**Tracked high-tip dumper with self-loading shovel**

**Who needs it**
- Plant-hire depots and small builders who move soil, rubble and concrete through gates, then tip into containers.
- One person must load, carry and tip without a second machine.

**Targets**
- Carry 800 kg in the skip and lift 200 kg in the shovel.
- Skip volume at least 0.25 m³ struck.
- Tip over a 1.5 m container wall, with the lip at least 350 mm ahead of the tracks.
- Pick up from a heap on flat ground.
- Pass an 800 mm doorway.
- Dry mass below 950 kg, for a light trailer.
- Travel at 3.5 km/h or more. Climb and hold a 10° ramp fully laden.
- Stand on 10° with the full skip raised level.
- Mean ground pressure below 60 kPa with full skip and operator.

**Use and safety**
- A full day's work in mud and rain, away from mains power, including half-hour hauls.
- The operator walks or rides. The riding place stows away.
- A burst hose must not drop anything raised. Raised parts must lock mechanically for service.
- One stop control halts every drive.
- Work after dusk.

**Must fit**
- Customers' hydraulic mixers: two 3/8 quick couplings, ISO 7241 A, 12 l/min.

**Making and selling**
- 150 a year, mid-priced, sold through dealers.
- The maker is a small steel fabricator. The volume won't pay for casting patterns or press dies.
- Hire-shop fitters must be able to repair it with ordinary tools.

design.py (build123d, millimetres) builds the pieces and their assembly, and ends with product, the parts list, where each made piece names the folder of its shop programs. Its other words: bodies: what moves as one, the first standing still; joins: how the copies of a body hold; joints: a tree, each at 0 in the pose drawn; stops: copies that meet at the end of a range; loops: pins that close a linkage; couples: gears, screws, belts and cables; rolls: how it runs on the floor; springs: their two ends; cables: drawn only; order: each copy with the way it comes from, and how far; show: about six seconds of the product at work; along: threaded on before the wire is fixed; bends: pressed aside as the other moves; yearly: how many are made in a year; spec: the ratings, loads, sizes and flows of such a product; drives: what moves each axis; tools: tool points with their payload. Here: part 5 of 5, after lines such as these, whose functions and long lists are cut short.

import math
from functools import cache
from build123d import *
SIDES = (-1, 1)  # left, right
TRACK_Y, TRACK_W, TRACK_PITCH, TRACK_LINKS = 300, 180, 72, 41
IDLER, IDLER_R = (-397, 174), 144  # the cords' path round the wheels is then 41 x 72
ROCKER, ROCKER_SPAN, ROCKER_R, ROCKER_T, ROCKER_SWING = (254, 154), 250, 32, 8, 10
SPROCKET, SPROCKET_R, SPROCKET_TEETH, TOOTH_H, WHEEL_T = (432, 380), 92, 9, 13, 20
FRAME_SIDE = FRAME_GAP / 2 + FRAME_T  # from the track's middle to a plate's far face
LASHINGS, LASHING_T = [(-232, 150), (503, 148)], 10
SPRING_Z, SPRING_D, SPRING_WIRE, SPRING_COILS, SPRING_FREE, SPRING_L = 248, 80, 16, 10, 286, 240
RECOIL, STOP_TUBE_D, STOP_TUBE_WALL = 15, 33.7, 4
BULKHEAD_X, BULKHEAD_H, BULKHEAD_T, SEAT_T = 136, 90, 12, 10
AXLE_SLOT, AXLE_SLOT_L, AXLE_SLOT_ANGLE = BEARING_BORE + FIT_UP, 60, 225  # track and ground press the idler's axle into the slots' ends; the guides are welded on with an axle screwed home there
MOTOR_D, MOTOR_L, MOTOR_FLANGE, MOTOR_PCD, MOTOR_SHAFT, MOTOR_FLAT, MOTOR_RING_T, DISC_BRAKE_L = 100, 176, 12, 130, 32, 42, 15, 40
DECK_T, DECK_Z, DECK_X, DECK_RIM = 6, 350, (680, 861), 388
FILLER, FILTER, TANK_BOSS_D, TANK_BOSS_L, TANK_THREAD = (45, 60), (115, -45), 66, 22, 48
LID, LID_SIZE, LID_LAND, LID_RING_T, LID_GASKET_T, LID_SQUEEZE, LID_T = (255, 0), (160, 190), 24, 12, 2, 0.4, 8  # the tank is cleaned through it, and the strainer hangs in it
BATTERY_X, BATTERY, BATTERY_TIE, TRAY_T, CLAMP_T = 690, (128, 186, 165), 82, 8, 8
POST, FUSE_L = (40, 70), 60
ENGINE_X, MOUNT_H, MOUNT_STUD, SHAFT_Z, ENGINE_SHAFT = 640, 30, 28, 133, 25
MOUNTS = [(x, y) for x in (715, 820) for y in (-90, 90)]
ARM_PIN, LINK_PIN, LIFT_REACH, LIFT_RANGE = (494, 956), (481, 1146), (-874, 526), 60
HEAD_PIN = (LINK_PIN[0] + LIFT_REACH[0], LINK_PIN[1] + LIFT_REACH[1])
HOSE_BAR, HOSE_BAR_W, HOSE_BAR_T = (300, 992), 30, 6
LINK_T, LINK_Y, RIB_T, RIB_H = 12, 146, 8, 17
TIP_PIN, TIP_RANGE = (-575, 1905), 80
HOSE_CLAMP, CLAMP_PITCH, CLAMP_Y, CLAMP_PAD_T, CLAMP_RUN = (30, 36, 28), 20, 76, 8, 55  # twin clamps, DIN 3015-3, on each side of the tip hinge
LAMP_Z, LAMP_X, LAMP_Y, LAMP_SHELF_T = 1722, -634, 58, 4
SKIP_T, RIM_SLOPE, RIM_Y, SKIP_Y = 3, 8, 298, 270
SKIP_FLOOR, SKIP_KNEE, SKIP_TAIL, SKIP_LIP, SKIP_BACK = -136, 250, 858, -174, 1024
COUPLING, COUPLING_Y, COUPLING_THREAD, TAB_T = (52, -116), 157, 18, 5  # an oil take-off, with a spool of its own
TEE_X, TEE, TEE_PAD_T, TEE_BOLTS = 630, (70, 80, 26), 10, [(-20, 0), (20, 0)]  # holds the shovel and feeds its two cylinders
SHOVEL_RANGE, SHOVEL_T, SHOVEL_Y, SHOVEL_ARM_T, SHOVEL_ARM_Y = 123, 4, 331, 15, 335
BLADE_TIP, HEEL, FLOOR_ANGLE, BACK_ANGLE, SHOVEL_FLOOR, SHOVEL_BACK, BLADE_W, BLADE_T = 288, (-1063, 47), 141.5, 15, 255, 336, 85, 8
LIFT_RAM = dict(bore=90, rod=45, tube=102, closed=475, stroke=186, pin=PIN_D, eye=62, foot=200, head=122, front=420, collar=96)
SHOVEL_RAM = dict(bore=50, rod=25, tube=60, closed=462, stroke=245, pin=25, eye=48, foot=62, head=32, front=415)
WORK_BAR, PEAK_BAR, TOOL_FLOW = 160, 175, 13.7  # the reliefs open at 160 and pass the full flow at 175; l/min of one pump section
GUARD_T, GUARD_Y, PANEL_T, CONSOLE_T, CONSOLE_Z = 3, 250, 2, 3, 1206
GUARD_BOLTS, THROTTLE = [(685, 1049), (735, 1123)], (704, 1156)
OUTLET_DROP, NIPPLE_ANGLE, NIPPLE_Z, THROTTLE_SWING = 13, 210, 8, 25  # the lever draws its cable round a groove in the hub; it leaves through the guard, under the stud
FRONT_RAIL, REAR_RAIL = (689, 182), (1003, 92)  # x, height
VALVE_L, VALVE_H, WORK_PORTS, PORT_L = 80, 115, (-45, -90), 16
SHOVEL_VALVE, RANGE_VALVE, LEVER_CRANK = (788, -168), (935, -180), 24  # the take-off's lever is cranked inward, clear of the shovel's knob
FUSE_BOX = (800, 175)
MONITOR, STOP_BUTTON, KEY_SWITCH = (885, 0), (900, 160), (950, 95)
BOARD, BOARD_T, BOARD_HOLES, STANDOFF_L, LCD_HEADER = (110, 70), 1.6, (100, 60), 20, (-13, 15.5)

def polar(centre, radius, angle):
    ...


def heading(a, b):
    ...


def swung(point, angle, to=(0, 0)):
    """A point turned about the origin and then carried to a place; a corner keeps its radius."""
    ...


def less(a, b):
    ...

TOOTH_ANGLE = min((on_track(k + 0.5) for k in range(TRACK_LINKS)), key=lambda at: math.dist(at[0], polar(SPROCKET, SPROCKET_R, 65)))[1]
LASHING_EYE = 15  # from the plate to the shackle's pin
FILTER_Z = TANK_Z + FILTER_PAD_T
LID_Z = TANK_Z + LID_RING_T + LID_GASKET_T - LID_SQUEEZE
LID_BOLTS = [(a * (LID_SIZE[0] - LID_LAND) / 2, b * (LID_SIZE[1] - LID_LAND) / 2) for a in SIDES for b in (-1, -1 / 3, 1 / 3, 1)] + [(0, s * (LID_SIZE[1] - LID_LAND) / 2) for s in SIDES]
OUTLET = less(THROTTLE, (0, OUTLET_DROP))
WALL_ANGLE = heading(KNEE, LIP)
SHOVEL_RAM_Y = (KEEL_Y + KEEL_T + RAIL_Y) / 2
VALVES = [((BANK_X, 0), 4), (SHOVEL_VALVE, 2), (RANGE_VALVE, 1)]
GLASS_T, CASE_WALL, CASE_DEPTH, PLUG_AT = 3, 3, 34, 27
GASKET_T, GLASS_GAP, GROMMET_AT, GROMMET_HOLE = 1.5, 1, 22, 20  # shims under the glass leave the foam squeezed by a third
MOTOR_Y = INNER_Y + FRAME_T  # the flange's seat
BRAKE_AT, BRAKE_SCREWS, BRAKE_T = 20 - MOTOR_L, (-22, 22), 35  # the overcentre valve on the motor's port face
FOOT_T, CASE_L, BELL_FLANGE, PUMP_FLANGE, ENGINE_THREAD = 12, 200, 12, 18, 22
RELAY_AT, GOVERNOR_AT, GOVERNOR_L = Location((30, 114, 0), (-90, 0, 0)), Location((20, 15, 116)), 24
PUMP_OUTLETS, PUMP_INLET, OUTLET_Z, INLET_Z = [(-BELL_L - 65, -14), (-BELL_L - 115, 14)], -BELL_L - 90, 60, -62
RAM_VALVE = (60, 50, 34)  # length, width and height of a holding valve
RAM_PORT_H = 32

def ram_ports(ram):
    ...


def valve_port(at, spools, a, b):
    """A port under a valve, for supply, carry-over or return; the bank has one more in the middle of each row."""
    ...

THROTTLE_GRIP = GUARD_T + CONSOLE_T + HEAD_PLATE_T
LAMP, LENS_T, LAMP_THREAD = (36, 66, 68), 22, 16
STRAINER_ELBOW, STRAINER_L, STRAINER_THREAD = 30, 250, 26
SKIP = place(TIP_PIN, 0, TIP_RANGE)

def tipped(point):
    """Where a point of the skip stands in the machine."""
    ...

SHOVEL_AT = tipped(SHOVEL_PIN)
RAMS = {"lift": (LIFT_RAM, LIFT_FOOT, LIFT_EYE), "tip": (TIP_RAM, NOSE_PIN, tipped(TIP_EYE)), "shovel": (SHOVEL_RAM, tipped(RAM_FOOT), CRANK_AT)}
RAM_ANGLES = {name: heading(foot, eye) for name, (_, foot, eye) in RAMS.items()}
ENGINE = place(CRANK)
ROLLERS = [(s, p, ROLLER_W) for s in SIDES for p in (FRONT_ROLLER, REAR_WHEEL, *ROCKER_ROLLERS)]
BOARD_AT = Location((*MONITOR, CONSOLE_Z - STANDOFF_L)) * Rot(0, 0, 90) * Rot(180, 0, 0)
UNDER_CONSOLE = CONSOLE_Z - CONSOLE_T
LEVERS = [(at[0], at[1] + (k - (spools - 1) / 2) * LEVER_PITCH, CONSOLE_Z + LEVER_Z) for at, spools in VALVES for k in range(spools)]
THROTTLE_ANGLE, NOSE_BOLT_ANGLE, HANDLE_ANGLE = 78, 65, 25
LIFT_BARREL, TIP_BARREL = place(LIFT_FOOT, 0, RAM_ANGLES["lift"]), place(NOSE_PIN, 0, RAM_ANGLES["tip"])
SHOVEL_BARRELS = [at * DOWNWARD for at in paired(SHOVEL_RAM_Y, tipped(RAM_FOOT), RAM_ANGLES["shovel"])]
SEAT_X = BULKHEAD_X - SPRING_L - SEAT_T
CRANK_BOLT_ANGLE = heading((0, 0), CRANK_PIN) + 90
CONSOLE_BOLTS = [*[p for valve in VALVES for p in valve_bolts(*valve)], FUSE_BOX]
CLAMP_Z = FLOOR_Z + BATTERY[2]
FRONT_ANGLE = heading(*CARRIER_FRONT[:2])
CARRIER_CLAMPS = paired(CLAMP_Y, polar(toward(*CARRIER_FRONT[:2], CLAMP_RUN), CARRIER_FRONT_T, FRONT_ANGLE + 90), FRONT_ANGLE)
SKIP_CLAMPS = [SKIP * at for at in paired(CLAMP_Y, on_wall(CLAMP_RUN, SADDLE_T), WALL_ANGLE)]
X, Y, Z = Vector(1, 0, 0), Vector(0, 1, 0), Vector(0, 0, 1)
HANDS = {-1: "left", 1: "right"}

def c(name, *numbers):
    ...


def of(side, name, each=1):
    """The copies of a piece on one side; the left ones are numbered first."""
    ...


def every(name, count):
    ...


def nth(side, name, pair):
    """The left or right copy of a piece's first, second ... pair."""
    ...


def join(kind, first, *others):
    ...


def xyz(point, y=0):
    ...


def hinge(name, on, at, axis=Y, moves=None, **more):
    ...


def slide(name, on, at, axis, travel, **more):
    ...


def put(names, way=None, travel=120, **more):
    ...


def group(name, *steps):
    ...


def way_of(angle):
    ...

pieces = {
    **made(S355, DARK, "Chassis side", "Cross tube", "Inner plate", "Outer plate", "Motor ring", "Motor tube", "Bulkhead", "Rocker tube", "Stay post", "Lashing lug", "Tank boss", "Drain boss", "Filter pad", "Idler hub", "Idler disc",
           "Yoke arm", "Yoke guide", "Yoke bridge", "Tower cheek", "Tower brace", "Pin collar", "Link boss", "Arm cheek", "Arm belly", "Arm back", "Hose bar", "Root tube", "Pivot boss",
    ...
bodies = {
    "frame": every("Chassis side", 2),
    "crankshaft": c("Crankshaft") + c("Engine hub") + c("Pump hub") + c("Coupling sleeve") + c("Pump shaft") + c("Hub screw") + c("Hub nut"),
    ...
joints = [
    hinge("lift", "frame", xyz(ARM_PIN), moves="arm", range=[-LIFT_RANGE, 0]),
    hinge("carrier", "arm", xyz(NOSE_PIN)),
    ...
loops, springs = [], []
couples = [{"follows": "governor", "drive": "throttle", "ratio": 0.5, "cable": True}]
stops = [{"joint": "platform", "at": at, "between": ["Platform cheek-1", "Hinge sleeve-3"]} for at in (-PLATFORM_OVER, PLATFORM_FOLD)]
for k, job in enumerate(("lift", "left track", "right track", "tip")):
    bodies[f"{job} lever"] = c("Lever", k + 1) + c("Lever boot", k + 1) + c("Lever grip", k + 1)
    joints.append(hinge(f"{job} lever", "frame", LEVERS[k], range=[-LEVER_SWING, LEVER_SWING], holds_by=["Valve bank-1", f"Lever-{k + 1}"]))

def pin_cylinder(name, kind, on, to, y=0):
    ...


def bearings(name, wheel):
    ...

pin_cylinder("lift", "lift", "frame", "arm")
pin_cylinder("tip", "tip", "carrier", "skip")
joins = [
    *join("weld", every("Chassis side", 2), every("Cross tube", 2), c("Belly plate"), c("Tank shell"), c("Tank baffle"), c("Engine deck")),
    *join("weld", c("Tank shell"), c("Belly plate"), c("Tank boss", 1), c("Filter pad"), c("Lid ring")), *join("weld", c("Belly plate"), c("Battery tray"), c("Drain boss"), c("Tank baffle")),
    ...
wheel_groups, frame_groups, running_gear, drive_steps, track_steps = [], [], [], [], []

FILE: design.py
for s, hand in HANDS.items():
    out, track_y = s * Y, s * TRACK_Y
    skip_side, shovel_side = c(f"Skip side {hand}"), c(f"Shovel side {hand}")
    rollers, idler = range(1 + 4 * (s > 0), 5 + 4 * (s > 0)), 9 + (s > 0)
    axles = of(s, "Roller axle", 2) + of(s, "Rocker roller axle", 2)
    sleeves = [of(s, name, 4)[k:k + 2] for name in ("Seal sleeve", "Long seal sleeve") for k in (0, 2)]
    wheels = [(n, f"{hand} {title}", c("Roller", n), [axle], pair, ROLLERS[n - 1][1], on)
              for n, title, axle, pair, on in zip(rollers, ("front roller", "rear wheel", "rocker roller 1", "rocker roller 2"), axles, sleeves, ("frame", "frame", f"{hand} rocker", f"{hand} rocker"))]
    wheels.append((idler, f"{hand} idler", of(s, "Idler hub"), of(s, "Idler axle"), bearings("Seal sleeve", idler - 4), IDLER, f"{hand} yoke"))

    bodies[f"{hand} track"] = of(s, "Motor shaft") + of(s, "Shaft key") + of(s, "Sprocket hub") + of(s, "Sprocket") + of(s, "End washer") + of(s, "End screw")
    bodies[f"{hand} rocker"] = of(s, "Rocker plate", 2) + of(s, "Rocker axle") + of(s, "Rocker bolt", 6)
    bodies[f"{hand} yoke"] = (of(s, "Yoke arm", 2) + of(s, "Yoke guide", 2) + of(s, "Yoke bridge") + of(s, "Idler screw", 2) + of(s, "Tension rod") + of(s, "Spring seat") + of(s, "Stop tube")
                              + of(s, "Tension nut") + of(s, "Jam nut") + of(s, "Preload nut") + of(s, "Large lock nut"))
    bodies[f"{hand} link"] = of(s, "Link plate") + of(s, "Link rib") + nth(s, "Link eye", 1) + nth(s, "Link eye", 2) + nth(s, "Small bush", 3) + nth(s, "Small bush", 4)
    bodies[f"{hand} shovel barrel"], bodies[f"{hand} shovel rod"] = of(s, "Shovel barrel"), of(s, "Shovel rod")
    joints += [
        hinge(f"{hand} track", "frame", xyz(SPROCKET, track_y), -Y),
        hinge(f"{hand} rocker", "frame", xyz(ROCKER, track_y), range=[-ROCKER_SWING, ROCKER_SWING], holds_by="load"),
        slide(f"{hand} yoke", "frame", xyz(IDLER, track_y), X, (0, RECOIL)),  # the recoil; the rod's take-up, which the jam nut keeps, is no joint of its own
        hinge(f"{hand} link", "frame", xyz(LINK_PIN, s * LINK_Y)),
    ]
    loops.append({"between": [f"{hand} link", "carrier"], "at": xyz(HEAD_PIN, s * LINK_Y), "axis": list(Y)})
    pin_cylinder(f"{hand} shovel", "shovel", "skip", "shovel", s * SHOVEL_RAM_Y)
    springs.append({"copy": of(s, "Recoil spring")[0], "from": [f"{hand} yoke", [SEAT_X + SEAT_T, track_y, SPRING_Z]], "to": ["frame", [BULKHEAD_X, track_y, SPRING_Z]]})
    stops += [{"joint": f"{hand} yoke", "at": 0, "between": of(s, "Preload nut") + of(s, "Bulkhead")},
              {"joint": f"{hand} yoke", "at": RECOIL, "between": of(s, "Stop tube") + of(s, "Bulkhead")},
              *[{"joint": f"{hand} rocker", "at": -e * ROCKER_SWING, "between": c("Rocker plate", 2 if s < 0 else 3) + [block]} for e, block in zip(SIDES, of(s, "Rocker stop", 2))]]
    for k, (bow, pin, point) in enumerate(zip(of(s, "Shackle bow", 2), of(s, "Shackle pin", 2), LASHINGS)):
        bodies[f"{hand} shackle {k + 1}"] = [bow, pin]
        joints.append(hinge(f"{hand} shackle {k + 1}", "frame", xyz(point, s * (TRACK_Y + FRAME_SIDE + LASHING_EYE)), X, slack=True))
    for n, name, shell, axle, pair, point, on in wheels:
        inner, outer, seals = (bearings(part, n) for part in ("Bearing inner ring", "Bearing outer ring", "Wheel seal"))
        disc = of(s, "Idler disc") if n == idler else []
        bodies[name] = shell + disc + outer + seals
        bodies[on] += axle + inner + pair
        joints.append(hinge(name, on, xyz(point, track_y), -Y))
        couples.append({"follows": name, "drive": f"{hand} track", "between": (disc or shell) + of(s, "Sprocket"), "belt": of(s, "Track")[0]})
        joins += join("press", shell, outer, seals) + join("press", axle, inner)
        wheel_groups.append(group(name, put(shell), *[put([d], Y) for d in disc], put([inner[0], outer[0]], -Y), put(axle, Y, 150), put([inner[1], outer[1]], Y),
                                  *[put([part[k]], e * Y, 60) for part in (pair, seals) for k, e in enumerate(SIDES)]))

    plates = of(s, "Inner plate") + of(s, "Outer plate")
    joins += [
        *join("weld", plates, of(s, "Frame cover"), of(s, "Nose tie"), of(s, "Bulkhead"), of(s, "Rocker tube")),
        *join("weld", plates[:1], of(s, "Motor ring"), of(s, "Rocker stop", 2), every("Cross tube", 2)), *join("weld", plates[1:], of(s, "Lashing lug", 2)),
        *join("weld", of(s, "Motor tube"), of(s, "Motor ring"), of(s, "Chassis side")),
        *join("snap", plates[1:], of(s, "Frame plug")), *join("press", of(s, "Rocker tube"), of(s, "Small bush", 2)),
        *join("weld", of(s, "Idler hub"), of(s, "Idler disc")), *join("weld", of(s, "Sprocket hub"), of(s, "Sprocket")),
        *join("weld", of(s, "Mudguard stay"), of(s, "Mudguard"), of(s, "Stay post", 2)), *join("weld", of(s, "Spring seat"), of(s, "Stop tube")),
        *join("press", of(s, "Foot dowel", 2), of(s, "Tower cheek"), of(s, "Chassis side")),
        *join("weld", of(s, "Tension rod"), of(s, "Tension nut")), *join("weld", of(s, "Yoke bridge"), of(s, "Yoke arm", 2)), *[[arm, guide, "weld"] for arm, guide in zip(of(s, "Yoke arm", 2), of(s, "Yoke guide", 2))],
        *join("weld", of(s, "Tower cheek"), nth(s, "Pin collar", 1), nth(s, "Pin collar", 3), nth(s, "Link boss", 1)),
        *join("weld", of(s, "Arm cheek"), nth(s, "Pin collar", 4), nth(s, "Pivot boss", 1)),
        *join("weld", of(s, "Carrier cheek"), nth(s, "Pin collar", 2), nth(s, "Link boss", 2), nth(s, "Pivot boss", 2)),
        *join("weld", of(s, "Link plate"), of(s, "Link rib"), nth(s, "Link eye", 1), nth(s, "Link eye", 2)),
        *[pair for k in (1, 2) for pair in join("press", nth(s, "Link boss", k), nth(s, "Link pin", k)) + join("press", nth(s, "Link eye", k), nth(s, "Small bush", k + 2))],
        *join("weld", of(s, "Skip rib"), of(s, "Hinge collar"), of(s, "Lock ring"), of(s, "Coupling tab")), *join("weld", of(s, "Ram lug"), nth(s, "Pin collar", 5)),
        *join("weld", skip_side, of(s, "Rail cap"), of(s, "Side pad"), of(s, "Lock seat")), *join("snap", of(s, "Lock seat"), of(s, "Shovel pin")), *join("weld", of(s, "Skip rail"), of(s, "Rail cap")),
        *join("weld", of(s, "Shovel housing"), of(s, "Skip keel"), of(s, "Skip rail"), skip_side),
        *join("weld", of(s, "Shovel arm"), of(s, "Crank rib"), of(s, "Crank block"), of(s, "Arm stud")), *join("weld", of(s, "Crank rib"), of(s, "Shovel stub"), of(s, "Crank stub")),
        *join("weld", of(s, "Crank block"), of(s, "Shovel stub"), of(s, "Crank stub")),
        *join("weld", shovel_side, of(s, "Shovel pad")), *join("weld", of(s, "Deck cheek"), of(s, "Deck strut")),
    ]
    frame_groups += [
        group(f"{hand} frame", put(plates[:1]), put(of(s, "Motor ring") + of(s, "Rocker stop", 2), -out), put(of(s, "Motor tube"), -out),
              put(of(s, "Bulkhead") + of(s, "Rocker tube") + of(s, "Frame cover") + of(s, "Nose tie"), out, 150), put(plates[1:], out), put(of(s, "Lashing lug", 2), out)),
        group(f"{hand} rod", put(of(s, "Tension rod")), put(of(s, "Tension nut"), -X, 120), put(of(s, "Jam nut"), -X, 60)),
        group(f"{hand} spring", put(of(s, "Spring seat")), put(of(s, "Stop tube"), X, 30), put(of(s, "Recoil spring"), X, SPRING_L)),
        group(f"{hand} tensioner", put(of(s, "Yoke bridge")), *[put([part[k]], e * Y) for part in (of(s, "Yoke arm", 2), of(s, "Yoke guide", 2)) for k, e in enumerate(SIDES)],
              put([f"@{hand} rod"], X, 60),
              put([f"@{hand} idler"], way_of(AXLE_SLOT_ANGLE), 250), *[put([screw], e * Y, 60) for screw, e in zip(of(s, "Idler screw", 2), SIDES)]),
        group(f"{hand} sprocket", put(of(s, "Sprocket hub")), put(of(s, "Sprocket"), out)),
        group(f"{hand} motor", put(of(s, "Track motor") + of(s, "Motor shaft")), put(of(s, "Shaft key"), way_of(TOOTH_ANGLE), 40)),
        group(f"{hand} mudguard", put(of(s, "Mudguard")), put(of(s, "Mudguard stay"), -Z), put(of(s, "Stay post", 2), out, 30)),
    ]
    running_gear += [
        *[put([bush], e * Y, 60) for bush, e in zip(of(s, "Small bush", 2), SIDES)],
        put([f"@{hand} spring"], -Z, 240), put([f"@{hand} tensioner"], -X, 670),  # the spring goes in slack, and the preload nut draws it up
        put(of(s, "Preload nut"), X, 65), put(of(s, "Large lock nut"), X, 45), put(of(s, "Frame plug"), out, 40), put(of(s, "Rocker axle"), out, 150),
        *[put([f"@{wheel[1]}"], -Z, 160) for wheel in wheels[:4]],
        *[step for k, e in enumerate(SIDES) for step in (put(of(s, "Axle bolt", 4)[k::2], e * Y, 40), put([of(s, "Rocker plate", 2)[k]], e * Y, 40), put(of(s, "Rocker bolt", 6)[3 * k:3 * k + 3], e * Y, 40))],
        put(of(s, "Shackle bow", 2), -Z, 40), put(of(s, "Shackle pin", 2), -X, 50),
    ]
    drive_steps += [
        put([f"@{hand} motor"], out, 370), put(of(s, "Motor bolt", 4), out, 60), put(of(s, "Brake valve"), X, 40), put(of(s, "Valve screw", 2), X, 60),
    ]
    track_steps += [
        put([f"@{hand} sprocket"], out), put(of(s, "End washer"), out, 60), put(of(s, "End screw"), out, 60),
        put(of(s, "Track"), in_place="wound"),  # it is endless: with the idler run back its horns are lifted over the wheels from the side
        put([f"@{hand} mudguard"], path=[list(-34 * out), [0, 0, 62], [-48, 0, 88], [0, 0, 200]]), put(of(s, "Stay bolt", 2), out, 30),
    ]
bodies["left link"] += c("Safety prop") + every("Prop spacer", 2) + every("Prop bolt", 2)


def both(name, pair=1, travel=120, way=1):
    """A step for the left and one for the right copy, each from its own side, or with way -1 from the middle."""
    return [put(nth(s, name, pair), way * s * Y, travel) for s in SIDES]


def sideways(name, each, travel=60, way=1):
    return [put(of(s, name, each), way * s * Y, travel) for s in SIDES]


def cross_bolted(number, angle):
    return [put(c("Cross bolt", number), way_of(angle), 70), put(c("Cross nut", number), -way_of(angle), 20)]


def pinned(pin, number, angle, travel):
    return [put(c(pin), -Y, travel), *cross_bolted(number, angle)]


SKIP_DOWN, WALL_OUT = way_of(TIP_RANGE - 90), way_of(TIP_RANGE + WALL_ANGLE + 90)
order = [
    *wheel_groups, *frame_groups,
    group("tower", put(c("Head plate")), put(every("Tower cheek", 2), -X), put(c("Tower brace"), X, 150), *both("Pin collar", 1), *both("Pin collar", 3), *both("Link boss", 1),
          *both("Link pin", 1, 80, -1), put(c("Hose grommet"), in_place="wound")),  # the strip is pushed onto the edge all round
    group("arm", put(c("Arm cheek", 1)), put(c("Arm belly") + c("Arm back") + c("Hose bar"), Y, 200), put(c("Arm cheek", 2), Y), put(c("Root tube"), Y, 280), *both("Pivot boss", 1), *both("Pin collar", 4),
          *both("Pivot bush", 1), *both("Pivot bush", 3)),
    group("carrier", put(c("Carrier front")), *both("Carrier cheek"), put(c("Lamp shelf"), -X), put(c("Clamp pad", 1, 2), way_of(FRONT_ANGLE + 90), 40), put(c("Pin lug"), Y, 30),
          *both("Pin collar", 2), *both("Link boss", 2), *both("Pivot boss", 2), *both("Pivot bush", 2),
          *both("Link pin", 2, 80, -1), put(every("Lamp", 2) + every("Lamp lens", 2), Z, 60), put(every("Lamp bolt", 2), -Z, 30),
          *[put(c(name, 1, 2), way_of(FRONT_ANGLE + 90), 50) for name in ("Hose clamp", "Clamp bolt")], put(c("Lock pin") + c("Pull ring"), Z, 60)),
    *[group(f"{hand} link", put(of(s, "Link plate")), put(nth(s, "Link eye", 1) + nth(s, "Link eye", 2), s * Y), put(of(s, "Link rib"), s * Y), put(nth(s, "Small bush", 3) + nth(s, "Small bush", 4), s * Y))
      for s, hand in HANDS.items()],
    group("skip", put(c("Skip shell")), put(c("Skip side left"), -Y), put(c("Skip side right"), Y), put(c("Ram saddle") + c("Wall beam"), WALL_OUT), put(every("Ram lug", 2) + c("Clamp pad", 3, 4), WALL_OUT), *both("Pin collar", 5, 50),
          put(every("Skip rib", 2), WALL_OUT), *both("Hinge collar", 1, 50), *both("Lock ring", 1, 30), *both("Coupling tab", 1, 30), *both("Lock seat", 1, 50),
          put(every("Skip keel", 2) + c("Tee pad"), SKIP_DOWN), put(c("Rest beam"), SKIP_DOWN), *both("Side pad"), *both("Shovel housing", 1, 150),
          *both("Rail cap"), *both("Skip rail"), *both("Shovel bush", 1, 40, -1), *both("Shovel bush", 2, 50),
          put(every("Quick coupling", 2), SKIP_DOWN, 80), put(every("Coupling nut", 2), -SKIP_DOWN, 30), put(c("Tee block"), SKIP_DOWN, 60), put(every("Tee bolt", 2), SKIP_DOWN, 50),
          *[put(c(name, 3, 4), WALL_OUT, 50) for name in ("Hose clamp", "Clamp bolt")], put(c("Spill guard"), -SKIP_DOWN, 200), *sideways("Spill bolt", 3), *sideways("Spill nut", 3, 30, -1),
          put(every("Shovel pin", 2) + every("Shovel ring", 2), way_of(TIP_RANGE + RIM_SLOPE + 90), 60)),
    *[group(f"{hand} shovel arm", put(of(s, "Shovel arm")), put(of(s, "Crank rib"), s * Y), put(of(s, "Crank block"), -s * Y),
            put(of(s, "Shovel stub") + of(s, "Crank stub") + of(s, "Arm stud"), -s * Y, 60)) for s, hand in HANDS.items()],
    group("shovel", put(c("Shovel shell")), put(c("Shovel side left"), -Y), put(c("Shovel side right"), Y), put(c("Shovel blade"), way_of(FLOOR_ANGLE + 90)), *both("Shovel pad"),
          put(c("Shovel strip"), way_of(BACK_ANGLE - 90), 60), put(c("Tie bar"), -Z), *both("Tie bolt", 1, 40), put(["@left shovel arm"], -Y), put(c("Shovel bolt", 1), -Y, 60), put(c("Shovel nut", 1, 3), Y, 40)),
    group("handle pin", put(c("Hinge pin")), put(c("Pin handle"), way_of(HANDLE_ANGLE), 150)),
    group("pump", put(c("Bell housing")), put(c("Pump") + c("Pump shaft"), -X), put(every("Pump bolt", 4), -X, 50), put(c("Pump hub"), X), put(c("Hub nut"), X)),  # the nut is tightened through the bell's open end
    group("power unit", put(c("Engine block") + c("Engine cowl") + c("Fuel tank") + c("Silencer") + c("Crankshaft") + c("Governor arm")), put(c("Engine hub"), -X), put(c("Hub screw"), Z, 20),
          put(c("Coupling sleeve"), -X), put(["@pump"], -X), put(every("Bell bolt", 4), -X, 110), put(c("Stop relay"), Y, 40), put(c("Relay bolt"), Y, 40),
          *[put(c("Engine nut", k + 1), math.copysign(1, y) * Y, 60) for k, (_, y) in enumerate(MOUNTS)], put(every("Engine mount", 4), -Z, 50)),  # the nuts are held, and the mounts screwed up into them
    group("tank lid", put(c("Tank lid")), put(c("Tank boss", 2), -Z, 30)),
    group("monitor", put(c("Monitor board")), put(c("LCD"), Z, 30)), group("monitor case", put(c("Monitor case")), put(c("Case grommet"), -Z, 20)),
    group("console", put(c("Console")), put(c("Front rail") + c("Rear rail"), Z), put(every("Rail foot", 4), -Z, 280), put(every("Back lug", 4), X, 30), put(every("Stand-off", 4), Z, 40),
          put(c("Valve bank") + every("Lever", 4) + every("Lever boot", 4) + every("Lever grip", 4), -Z, 250),
          put(c("Shovel valve") + c("Shovel lever") + c("Shovel boot") + c("Takeoff lever") + c("Takeoff boot"), path=[[0, 0, -78], [0, 1 - LEVER_CRANK / 2, 0], [0, 0, -180]]), put(c("Shovel grip") + c("Takeoff grip"), Z, 60),
          put(c("Range valve") + c("Range lever") + c("Range knob"), -Z, 250), put(c("Fuse box"), -Z), put(every("Console bolt", len(CONSOLE_BOLTS)), Z, 240),
          put(c("Stop button") + c("Stop head"), Z, 50), put(c("Key switch") + c("Key"), Z, 50), put(every("Contact block", 2), -Z, 50),
          put(["@monitor"], -Z, 60), put(["@monitor case"], -Z, 60), put(every("Case screw", 4), -Z, 50),
          put(c("Glass gasket") + every("Glass shim", 4), Z, 30), put(c("Monitor glass"), Z, 30), put(every("Glass screw", 4), Z, 30)),
    *[group(f"{hand} deck cheek", put(of(s, "Deck cheek")), put(of(s, "Deck strut"), s * Y)) for s, hand in HANDS.items()],
    group("platform", put(c("Platform tread")), *both("Platform cheek"), *both("Hinge sleeve", 1, 30)),
    # the chassis, welded in a jig
    put(c("Chassis side", 1)), put(c("Belly plate"), Y, 260), put(c("Tank baffle"), Z), put(c("Tank shell"), Y, 260), put(c("Tank boss", 1) + c("Filter pad") + c("Lid ring"), Z),
    put(c("Battery tray"), Z), put(c("Drain boss"), -Z, 30), put(c("Chassis side", 2), Y),
    put(every("Cross tube", 2), Y, 500), put(c("Engine deck"), Z), put(["@left frame"], -Y), put(["@right frame"], Y),
    # the tank is flushed through its lid after coating, then shut and tried for leaks at 0.3 bar
    put(c("Lid gasket"), Z), put(["@tank lid"], Z), put(every("Lid bolt", len(LID_BOLTS)), Z, 30), put(c("Suction strainer"), Z, STRAINER_L + 10),
    put(c("Drain seal"), -Z, 30), put(c("Drain plug"), -Z, 30), put(c("Return filter"), Z, 170), put(every("Filter bolt", 2), Z, 30), put(c("Filler cap"), Z, 40),
    *running_gear, *drive_steps,
    put(["@power unit"], Z, 500), put(every("Mount nut", 4), -Z, 25),
    put(c("Battery"), path=[[0, 0, 10], [300, 0, 0]]), put(c("Battery clamp") + c("Main fuse"), Z, 15), put(every("Battery tie", 2), -Z, 200),
    put(["@tower"], path=[[0, 0, 60], [-700, 0, 0]]), put(every("Foot shim", 2), Z, 60), *sideways("Foot bolt", 5, 260),
    *[put(of(s, "Foot nut", 5), path=[[0, -20 * s, 0], [0, 0, 120]]) for s in SIDES], *sideways("Foot dowel", 2, 260), *track_steps,
    put(c("Lift barrel") + c("Lift rod"), way_of(RAM_ANGLES["lift"]), 400), *pinned("Lift foot pin", 3, 60, 290),
    put(["@arm"], way_of(RAM_ANGLES["lift"]), 650), put(c("Thrust washer", 1, 2), X, 60), *pinned("Arm pin", 1, 90, 340), *pinned("Lift eye pin", 4, 80, 210),
    put(c("Tip barrel") + c("Tip rod"), Z, 200), put(["@carrier"], -X, 400), put(c("Thrust washer", 3, 4), X, 100), *pinned("Nose pin", 2, NOSE_BOLT_ANGLE, 310),
    *[put([f"@{hand} link"], s * Y) for s, hand in HANDS.items()], *[step for pair in (2, 3) for name in ("End washer", "End screw") for step in both(name, pair, 40)],
    put(every("Prop spacer", 2), -Y, 40), put(c("Safety prop"), -Y, 80), put(every("Prop bolt", 2), -Y, 90),
    put(["@skip"], -WALL_OUT, 400), put(c("Thrust washer", 5, 6), WALL_OUT, 80), put(["@handle pin"], -Y, 400),
    put(c("Tip eye pin"), path=[[0, -199, 0], list(300 * way_of(TIP_RANGE + 170))]), *cross_bolted(5, TIP_RANGE + WALL_ANGLE), put(c("R-clip"), path=[list(57 * way_of(HANDLE_ANGLE)), [0, -40, 0], [0, 0, -120]]),
    *[put(of(s, "Shovel barrel") + of(s, "Shovel rod"), SKIP_DOWN, 150) for s in SIDES], put(["@shovel"], -Y, 700), put(["@right shovel arm"], Y, 150),
    put(c("Shovel bolt", 2), Y, 60), put(c("Shovel nut", 2, 4), -Y, 40),
    *both("Ram sleeve"), *both("Ram bolt"), *both("Ram washer", 1, 40, -1), *both("Ram nut", 1, 40, -1), *both("Stub washer", 1, 30, -1), *both("End screw", 4, 30, -1), *both("Crank collar", 1, 30, -1),
    put(every("Crank bolt", 2), way_of(CRANK_BOLT_ANGLE), 70), put(every("Crank nut", 2), -way_of(CRANK_BOLT_ANGLE), 80),
    put(["@console"], Z, 300),
    *[put([f"@{hand} deck cheek"], s * Y) for s, hand in HANDS.items()], *both("Hinge plate"), *sideways("Deck bolt", 2, 40), *sideways("Deck nut", 2, 20, -1), *sideways("Hinge plate bolt", 2, 30),
    put(["@platform"], X, 200), put(c("Hinge sleeve", 3, 4), -Z), *both("Hinge bolt", 1, 60), *both("Hinge bolt", 2, 60), *both("Hinge washer", 1, 30, -1), *both("Hinge nut", 1, 30, -1),
    *both("Hinge nut", 2, 30, -1), put(c("Plunger body") + c("Plunger knob"), -Y, 50),
    *both("Engine guard"), *both("Red panel"), *sideways("Guard bolt", 6, 30), *sideways("Panel nut", 2, 20, -1), put(c("Throttle base") + c("Throttle lever"), -Y, 40), put(c("Throttle nut"), path=[[0, 20, 0], [0, 0, -240]]),
    put(c("Console back"), X, 60), put(every("Back bolt", 4), X, 30),
]


def lead(d, first, last, *legs, finish="black rubber"):
    """A hose or wire through (body, point, point ...); it leaves along first and arrives along last. An axis in place of a point holds its direction too."""
    places = [(body, p) for body, *points in legs for p in points]
    points = [p.position if isinstance(p, Axis) else Vector(p) for _, p in places]
    ways = [first, *[held.direction if isinstance(held, Axis) else (b - p).normalized() + (p - a).normalized() for (_, held), a, p, b in zip(places[1:], points, points[1:], points[2:])], last]
    return {"d": d, "finish": finish, "through": [[body, list(p), list(way.normalized())] for (body, _), p, way in zip(places, points, ways)]}


def within(at, *points):
    return [(at * Pos(*p)).position for p in points]


def along(y, *points):
    return [xyz(p, y) for p in points]


def port(valve, a, b):
    return Vector(*valve_port(*VALVES[valve], a, b), UNDER_CONSOLE - VALVE_H - PORT_L)


def work_port(lever, k):
    return Vector(LEVERS[lever][0] - VALVE_L / 2 - PORT_L, LEVERS[lever][1], UNDER_CONSOLE + WORK_PORTS[k])


def slung(d, a, b, drop=None, **more):
    """A hose or wire that hangs between two places under the console, in a half circle unless a drop is given."""
    low = (a + b) / 2
    return lead(d, -Z, Z, ("frame", a, (low.X, low.Y, low.Z - (drop or (a - b).length / 2)), b), **more)


def up_the_arm(y):
    """Under the arm's pivot, so that lowering slackens it; then over the hose bar and through the arm's box."""
    return ("frame", *along(y, (582, 1085), (560, 1000))), ("arm", *along(y, (505, 905), (435, 920), (365, 995), (HOSE_BAR[0], 1008), (190, 1020), (50, 1110), (-24, 1300), (-70, 1425), (-170, 1445)))


def over_the_hinge(y, side, lane):
    """From the arm round the nose pin to a clamp in the carrier, and in a free loop of 380 to one on the skip: nearly straight when tipped, curled under the hinge when level."""
    near, far = ([Axis((s * HOSE_CLAMP[0] / 2, lane * side * CLAMP_PITCH / 2, CLAMP_PAD_T + HOSE_CLAMP[2] / 2), -X).located(at[side > 0]) for s in (1, -1)] for at in (CARRIER_CLAMPS, SKIP_CLAMPS))
    return ("arm", xyz((-270, 1436), y)), ("carrier", xyz((-405, 1428), y), xyz((-462, 1500), y), *near), ("skip", *far)


HOSE, MAIN_HOSE, RETURN_HOSE, SUCTION_HOSE, PILOT_HOSE = 12, 14, 20, 30, 8  # outer diameters, for oil bores of 6, 8, 13, 19 and 3
STARTER_LEAD, HARNESS, BOWDEN = 8, 6, 5
SKIP_BACKWARD = way_of(TIP_RANGE)
TEE_Z = SKIP_FLOOR - TEE_PAD_T - TEE[2] / 2
SHOVEL_PORT_Z = 9 - SHOVEL_RAM["tube"] / 2 - RAM_PORT_H
FUSES, KEY_CONTACTS, STOP_CONTACTS = Vector(*FUSE_BOX, UNDER_CONSOLE - 40), Vector(*KEY_SWITCH, UNDER_CONSOLE - 44), Vector(*STOP_BUTTON, UNDER_CONSOLE - 44)
HARNESS_PLUG, CASE_EXIT = within(BOARD_AT, (0, PLUG_AT, BOARD_T + 8), (0, GROMMET_AT, BOARD_T + CASE_DEPTH + 4))
STARTER, RELAY = within(ENGINE, (80, 132, 30))[0], within(ENGINE * RELAY_AT, (0, 32, 28))[0]
MINUS, PLUS = Vector(BATTERY_X + POST[0] - 8, -POST[1], CLAMP_Z + 8), Vector(BATTERY_X + POST[0] + 20 - FUSE_L, POST[1], CLAMP_Z + 10)
MOTOR_END = MOTOR_Y - MOTOR_L - DISC_BRAKE_L
PUMP_PORTS = within(ENGINE, *[(x + 12, y, OUTLET_Z) for x, y in PUMP_OUTLETS])

# Oil, 2 x 13.7 l/min: tank, strainer, tandem pump. Both sections at 160 bar take 22.6 N m of the engine's 23 (at 175 bar 24.8 of its peak of 26.5).
#   Left section: its relief, the left track's and the lift's spools, then by the carry-over the shovel's and the take-off's. Right section: its relief, the right track's and the tip's.
#   Nothing divides or bypasses the flow, so travel puts about 0.7 kW into 19 l of oil, which the tank and the chassis round it give off. All return through the filter.
#   Tracks: overcentre valves, two-speed motors, 2 km/h; the range valve sends pilot oil that halves their displacement, 4 km/h. Their cases drain to the filter's head.
#   The levers spring to neutral; the load valves then hold lift, tip and shovel, and springs put on the motors' brakes.
#   The hoses pass the engine on its right, away from the silencer, and wear textile burst sleeves under the console.
# 12 V rail: battery 30 Ah and the engine's 10 A charging coil; 16 mm2 to the starter (80 A) and back from the engine's foot.
#   20 A fuse on the plus post, fuse box, key switch. Its start contact feeds the starter solenoid (4 A) by the 10 A fuse; its run contact, by the 5 A fuse,
#   the two lamps (1.7 A), the monitor (0.1 A) and, through the stop button's NC contact, the coil of the stop relay on the engine (0.15 A).
#   The relay earths the ignition whenever it drops: key off, button pressed, or a wire or fuse broken. That stops the pump, and with it every drive.
#   Each harness has its own return core to the earth bar, which is wired to the minus post: no current crosses a pivot or the engine's rubber mounts.
# 5 V and 3.3 V rails, made on the monitor board: LCD; processor and tilt sensor. Inputs: ignition pulses, filter switch, battery voltage.
cables = [
    # pump, valves and return
    lead(SUCTION_HOSE, X, X, ("frame", (LID[0] + STRAINER_ELBOW, 0, LID_Z + LID_T + STRAINER_ELBOW), *within(ENGINE, (PUMP_INLET - 20, 0, INLET_Z)))),
    lead(MAIN_HOSE, X, Z, ("frame", PUMP_PORTS[0], (570, 10, 600), (628, 36, 680), (642, 34, 850), (690, -50, 960), port(0, -1, -1))),
    lead(MAIN_HOSE, X, Z, ("frame", PUMP_PORTS[1], (560, 40, 595), (626, 56, 680), (644, 58, 850), (700, 82, 970), port(0, -1, 1))),
    lead(RETURN_HOSE, -Z, -X, ("frame", port(0, -1, 0), (700, 30, 970), (668, 52, 850), (655, 56, 700), (590, 72, 592), (480, 72, 520), (350, 48, 496), (264, -10, 496), (208, -40, 458), (FILTER[0] + 50, FILTER[1], FILTER_Z + 26))),
    slung(MAIN_HOSE, port(0, 1, 0), port(1, -1, -1)), slung(MAIN_HOSE, port(1, 1, 1), port(0, 1, 1)),
    # tracks: work lines, speed pilot and drains
    *[lead(MAIN_HOSE, -X, -X, ("frame", work_port(lever, k), (x + 18, s * 22, z), (x, s * 40, z - 90), (x + 6, s * y, 860), (x - 12, s * 94, 640), (x - 26, s * 92, SPROCKET[1] + rise + 50),
                               (SPROCKET[0] + MOTOR_FLAT + BRAKE_T + 16, s * (MOTOR_Y + BRAKE_AT), SPROCKET[1] + rise)))
      for s, lever in zip(SIDES, (1, 2)) for k, (x, y, z, rise) in enumerate(((606, 76, 1138, 39), (622, 84, 1096, -39)))],
    slung(PILOT_HOSE, port(0, 1, -1), port(2, -1, -1), 70), slung(PILOT_HOSE, port(2, 1, -1), port(1, 1, -1), 110),
    lead(PILOT_HOSE, -Z, -X, ("frame", port(2, -1, 1), (860, -60, 930), (720, 60, 900), (672, 76, 840), (660, 78, 700), (606, 70, 560), (570, 50, 420), (SPROCKET[0] + MOTOR_FLAT, MOTOR_END + 20, SPROCKET[1]))),
    *[lead(PILOT_HOSE, Y, Y, ("frame", *[(SPROCKET[0] + x, s * MOTOR_END, SPROCKET[1]) for s in SIDES])) for x in (24, -24)],
    lead(PILOT_HOSE, Z, Y, ("frame", (SPROCKET[0], -MOTOR_END - 20, SPROCKET[1] + MOTOR_D / 2), (400, -58, 466), (310, -68, 454), (230, -84, 448), (150, -108, 455), (FILTER[0], FILTER[1] - 32, FILTER_Z + 36))),
    # lift and tip: the lift's two bow forward over the arm's root tube, and the barrel draws the bows out as it swings down
    *[lead(HOSE, -X, way_of(RAM_ANGLES["lift"] + 90), ("frame", work_port(0, k), *bow), ("lift barrel", *within(LIFT_BARREL, (92 - 30 * k, -12 + 14 * k, -LIFT_RAM["tube"] / 2 - RAM_VALVE[2]))))
      for k, bow in enumerate((((630, -54, 1165), (560, -46, 1180), (490, -34, 1150), (472, -24, 1085), (504, -16, 1015), (534, -12, 945)),
                               ((640, -54, 1119), (585, -44, 1130), (525, -26, 1105), (510, -10, 1045), (536, -2, 980), (558, 2, 920))))],
    *[lead(HOSE, -X, way_of(RAM_ANGLES["tip"] + 90), ("frame", work_port(3, k), (632, y, 1146 - 30 * k)), *up_the_arm(y), ("tip barrel", *within(TIP_BARREL, (88 - 30 * k, 52, -25))))
      for k, y in enumerate((58, 71))],
    # shovel and take-off: one line of each goes up each side of the tip cylinder
    *[lead(HOSE, -X, s * -Y, ("frame", work_port(4, k), (686, -156, UNDER_CONSOLE + WORK_PORTS[k]), (642, -96, UNDER_CONSOLE + WORK_PORTS[k] + 4)), *up_the_arm(y), *over_the_hinge(y, s, -1),
           ("skip", *within(SKIP, (270, s * 90, -156), (400, s * 116, -146), (540, s * 116, -150), (TEE_X - 22, s * TEE[1] / 2, TEE_Z))))
      for k, (s, y) in enumerate(zip(SIDES, (-58, -45)))],
    *[lead(HOSE, -X, SKIP_DOWN, ("frame", work_port(5, k), (690, -124, UNDER_CONSOLE + WORK_PORTS[k] - 10), (640, -78, UNDER_CONSOLE + WORK_PORTS[k] - 16)), *up_the_arm(y), *over_the_hinge(y, s, 1),
           ("skip", *within(SKIP, (262, s * 116, -170), (255, s * 185, -160), (170, s * 175, -100), (100, s * 160, -48), (COUPLING[0], s * COUPLING_Y, COUPLING[1] + 20))))
      for k, (s, y) in enumerate(zip(SIDES, (-71, -32)))],
    *[lead(HOSE, s * Y, s * Y, ("skip", *within(SKIP, (TEE_X + 24, s * TEE[1] / 2, TEE_Z), (TEE_X + 24, s * 140, -164), (TEE_X + 24, s * 196, -214))), (f"{hand} shovel barrel", *within(barrel, (ram_ports(SHOVEL_RAM)[0], 9 * s, SHOVEL_PORT_Z))))
      for (s, hand), barrel in zip(HANDS.items(), SHOVEL_BARRELS)],
    *[lead(HOSE, s * Y, -SKIP_BACKWARD, ("skip", *within(SKIP, (TEE_X, s * TEE[1] / 2, TEE_Z), (TEE_X - 15, s * 140, -166))),
           (f"{hand} shovel barrel", *within(barrel, (168, 53 * s, -14), (244, 14 * s, -46), (ram_ports(SHOVEL_RAM)[1] - 9, 0, SHOVEL_PORT_Z))))
      for (s, hand), barrel in zip(HANDS.items(), SHOVEL_BARRELS)],

    # throttle
    lead(BOWDEN, way_of(NIPPLE_ANGLE + 90), -Y, ("throttle", xyz(polar(THROTTLE, OUTLET_DROP, NIPPLE_ANGLE), -GUARD_Y - NIPPLE_Z)),
         ("frame", *[Axis(xyz(OUTLET, y - GUARD_Y), Y) for y in (-4, THROTTLE_GRIP + 2)], (696, -200, 1090), (654, -120, 975), (652, 90, 945), (682, 170, 780), (684, 150, 650),
         *within(ENGINE * GOVERNOR_AT, (GOVERNOR_L, 70, 3.5), (GOVERNOR_L, 44, 3.5))), ("governor", *within(ENGINE * GOVERNOR_AT, (GOVERNOR_L, 6, 3.5)))),
    # wires
    lead(STARTER_LEAD, -X, X, ("frame", PLUS - 7 * Y, (648, 78, 345), (660, 166, 450), (676, 150, 535), STARTER), finish="red plastic"),
    lead(STARTER_LEAD, -X, X, ("frame", MINUS, (660, -66, 340), (ENGINE_X + 50, -60, DECK_Z + MOUNT_H + FOOT_T / 2))),
    lead(HARNESS, -X, Z, ("frame", MINUS - 4 * Z, (650, -40, 318), (640, 70, 370), (640, 160, 460), (655, 150, 620), (668, 150, 880), (760, 160, 1040), FUSES - 16 * Y)),
    lead(HARNESS, -X, Z, ("frame", PLUS + 7 * Y, (654, 96, 334), (668, 184, 450), (660, 184, 620), (668, 190, 880), (760, 190, 1040), FUSES + 16 * Y), finish="red plastic"),
    slung(HARNESS, FUSES + 12 * X, KEY_CONTACTS + 12 * X, finish="red plastic"), slung(HARNESS, KEY_CONTACTS - 12 * X, STOP_CONTACTS + 12 * X),
    lead(HARNESS, -Z, -Y, ("frame", STOP_CONTACTS - 12 * X, (850, 200, 960), (690, 215, 860), (676, 210, 600), (676, 180, 494), RELAY + 8 * X + 8 * Z)),
    lead(HARNESS, Y, X, ("frame", RELAY + 8 * X - 8 * Z, (682, 174, 488), (694, 166, 522), STARTER + 16 * Y - 16 * Z)),
    lead(HARNESS, -Z, Z, ("frame", KEY_CONTACTS + 5 * Y, (930, 55, 1105), CASE_EXIT + 3 * Y, HARNESS_PLUG + 3 * Y)),
    lead(HARNESS, -Z, -Y, ("frame", HARNESS_PLUG - 3 * Y, CASE_EXIT - 3 * Y, (860, 40, 940), (700, 100, 880), (664, 106, 720), (580, 108, 580), (500, 92, 540), (380, 88, 480), (200, 70, 450), (FILTER[0], FILTER[1] + 32, FILTER_Z + 30))),
    lead(HARNESS, -Z, -X, ("frame", KEY_CONTACTS - 5 * Y, (900, 110, 1010), (740, 125, 975), (690, 108, 1060), (632, 90, 1112)), *up_the_arm(81),
         ("arm", (-290, 79, 1482)), ("carrier", (-420, 80, 1570), (-470, 100, 1700), (-555, 98, 1785), (LAMP_X + LAMP[0] / 2, LAMP_Y + 20, LAMP_Z + 55))),
    lead(HARNESS, -Y, -Y, ("carrier", *[(LAMP_X, s * (LAMP[1] / 2 - LAMP_Y), LAMP_Z + 40) for s in SIDES])),
]


def cylinder_drive(kind, pivot, swing, count=1):
    """Rated at the stroke end where the cylinder has the least lever; between the ends it gives more. swing leads from the drawn end to the other."""
    ram, foot, eye = RAMS[kind]
    area = count * math.pi / 4 * ram["bore"] ** 2
    lever = min(math.dist(foot, pivot) * abs(math.sin(math.radians(heading(foot, pivot) - heading(foot, end)))) for end in (eye, swung(less(eye, pivot), swing, pivot)))
    seconds = area * ram["stroke"] / 1e6 / TOOL_FLOW * 60
    rated, peak = (round(bar / 10 * area * lever / 1000) for bar in (WORK_BAR, PEAK_BAR))
    return {"joint": kind, "by": c(f"{kind.title()} barrel") + c(f"{kind.title()} rod"), "rated": rated, "peak": peak, "speed": round(abs(swing) / seconds), "brake": True}


def pose(lift, tip, shovel, **more):
    return {"move": {"lift": lift, "tip": tip, "shovel": shovel, **more}, "seconds": 1}


PAYLOAD, SHOVEL_LOAD, SCOOP = 800, 200, 121
product = {
    "name": "Tracked high-tip dumper with self-loading shovel",
    "yearly": 150,
    "pieces": pieces, "bodies": bodies, "joins": joins, "joints": joints, "loops": loops, "couples": couples, "stops": stops, "springs": springs, "cables": cables, "order": order,
    "bends": [of(s, "Track") + [roller] for s in SIDES for roller in of(s, "Roller", 4)[2:]],
    "rolls": {"along": [-1, 0, 0], "wheels": [[f"{hand} track", of(s, "Sprocket")[0]] for s, hand in HANDS.items()]},
    "drives": [
        cylinder_drive("lift", ARM_PIN, LIFT_RANGE), cylinder_drive("tip", TIP_PIN, -TIP_RANGE), cylinder_drive("shovel", SHOVEL_AT, SHOVEL_RANGE, 2),
        # the torque is that of the slow range (250 cm3, 310 degrees/s) and the speed that of the fast one (125 cm3, 270 N m): 2.9 kW a track in either
        *[{"joint": f"{hand} track", "by": of(s, "Track motor") + of(s, "Motor shaft"), "rated": 540, "peak": 590, "speed": 620, "brake": True} for s, hand in HANDS.items()],
    ],
    "tools": [{"on": "Skip shell-1", "at": xyz(tipped((440, 180))), "payload_kg": PAYLOAD}, {"on": "Shovel shell-1", "at": xyz(swung((-1020, 190), 0, SHOVEL_AT)), "payload_kg": SHOVEL_LOAD}],
    "show": [
        {"light": True, "seconds": 0.3}, pose(0, -TIP_RANGE, 0), pose(-LIFT_RANGE, -TIP_RANGE, 0), pose(-LIFT_RANGE, -TIP_RANGE, -SCOOP), pose(-LIFT_RANGE, -TIP_RANGE, -SCOOP, roll=450),
        pose(-LIFT_RANGE, -TIP_RANGE, 0), pose(0, -TIP_RANGE, 0), pose(0, 0, 0),
    ],
    "spec": {
        "grams": 740000,
        "volts": 12,
        "flows": [{"of": "hydraulic oil", "bar": 0.3, "in": [*FILTER, 250], "out": [LID[0] + 35, LID[1], 200], "bore": 19}],  # through the tank, from the filter past the baffle to the strainer
        "loads": [{"on": f"{rail} rail-1", "newtons": 500, "way": [1, 0, 0], "at": [x, 0, CONSOLE_Z + height]} for rail, (x, height) in (("Front", FRONT_RAIL), ("Rear", REAR_RAIL))],
    },
}
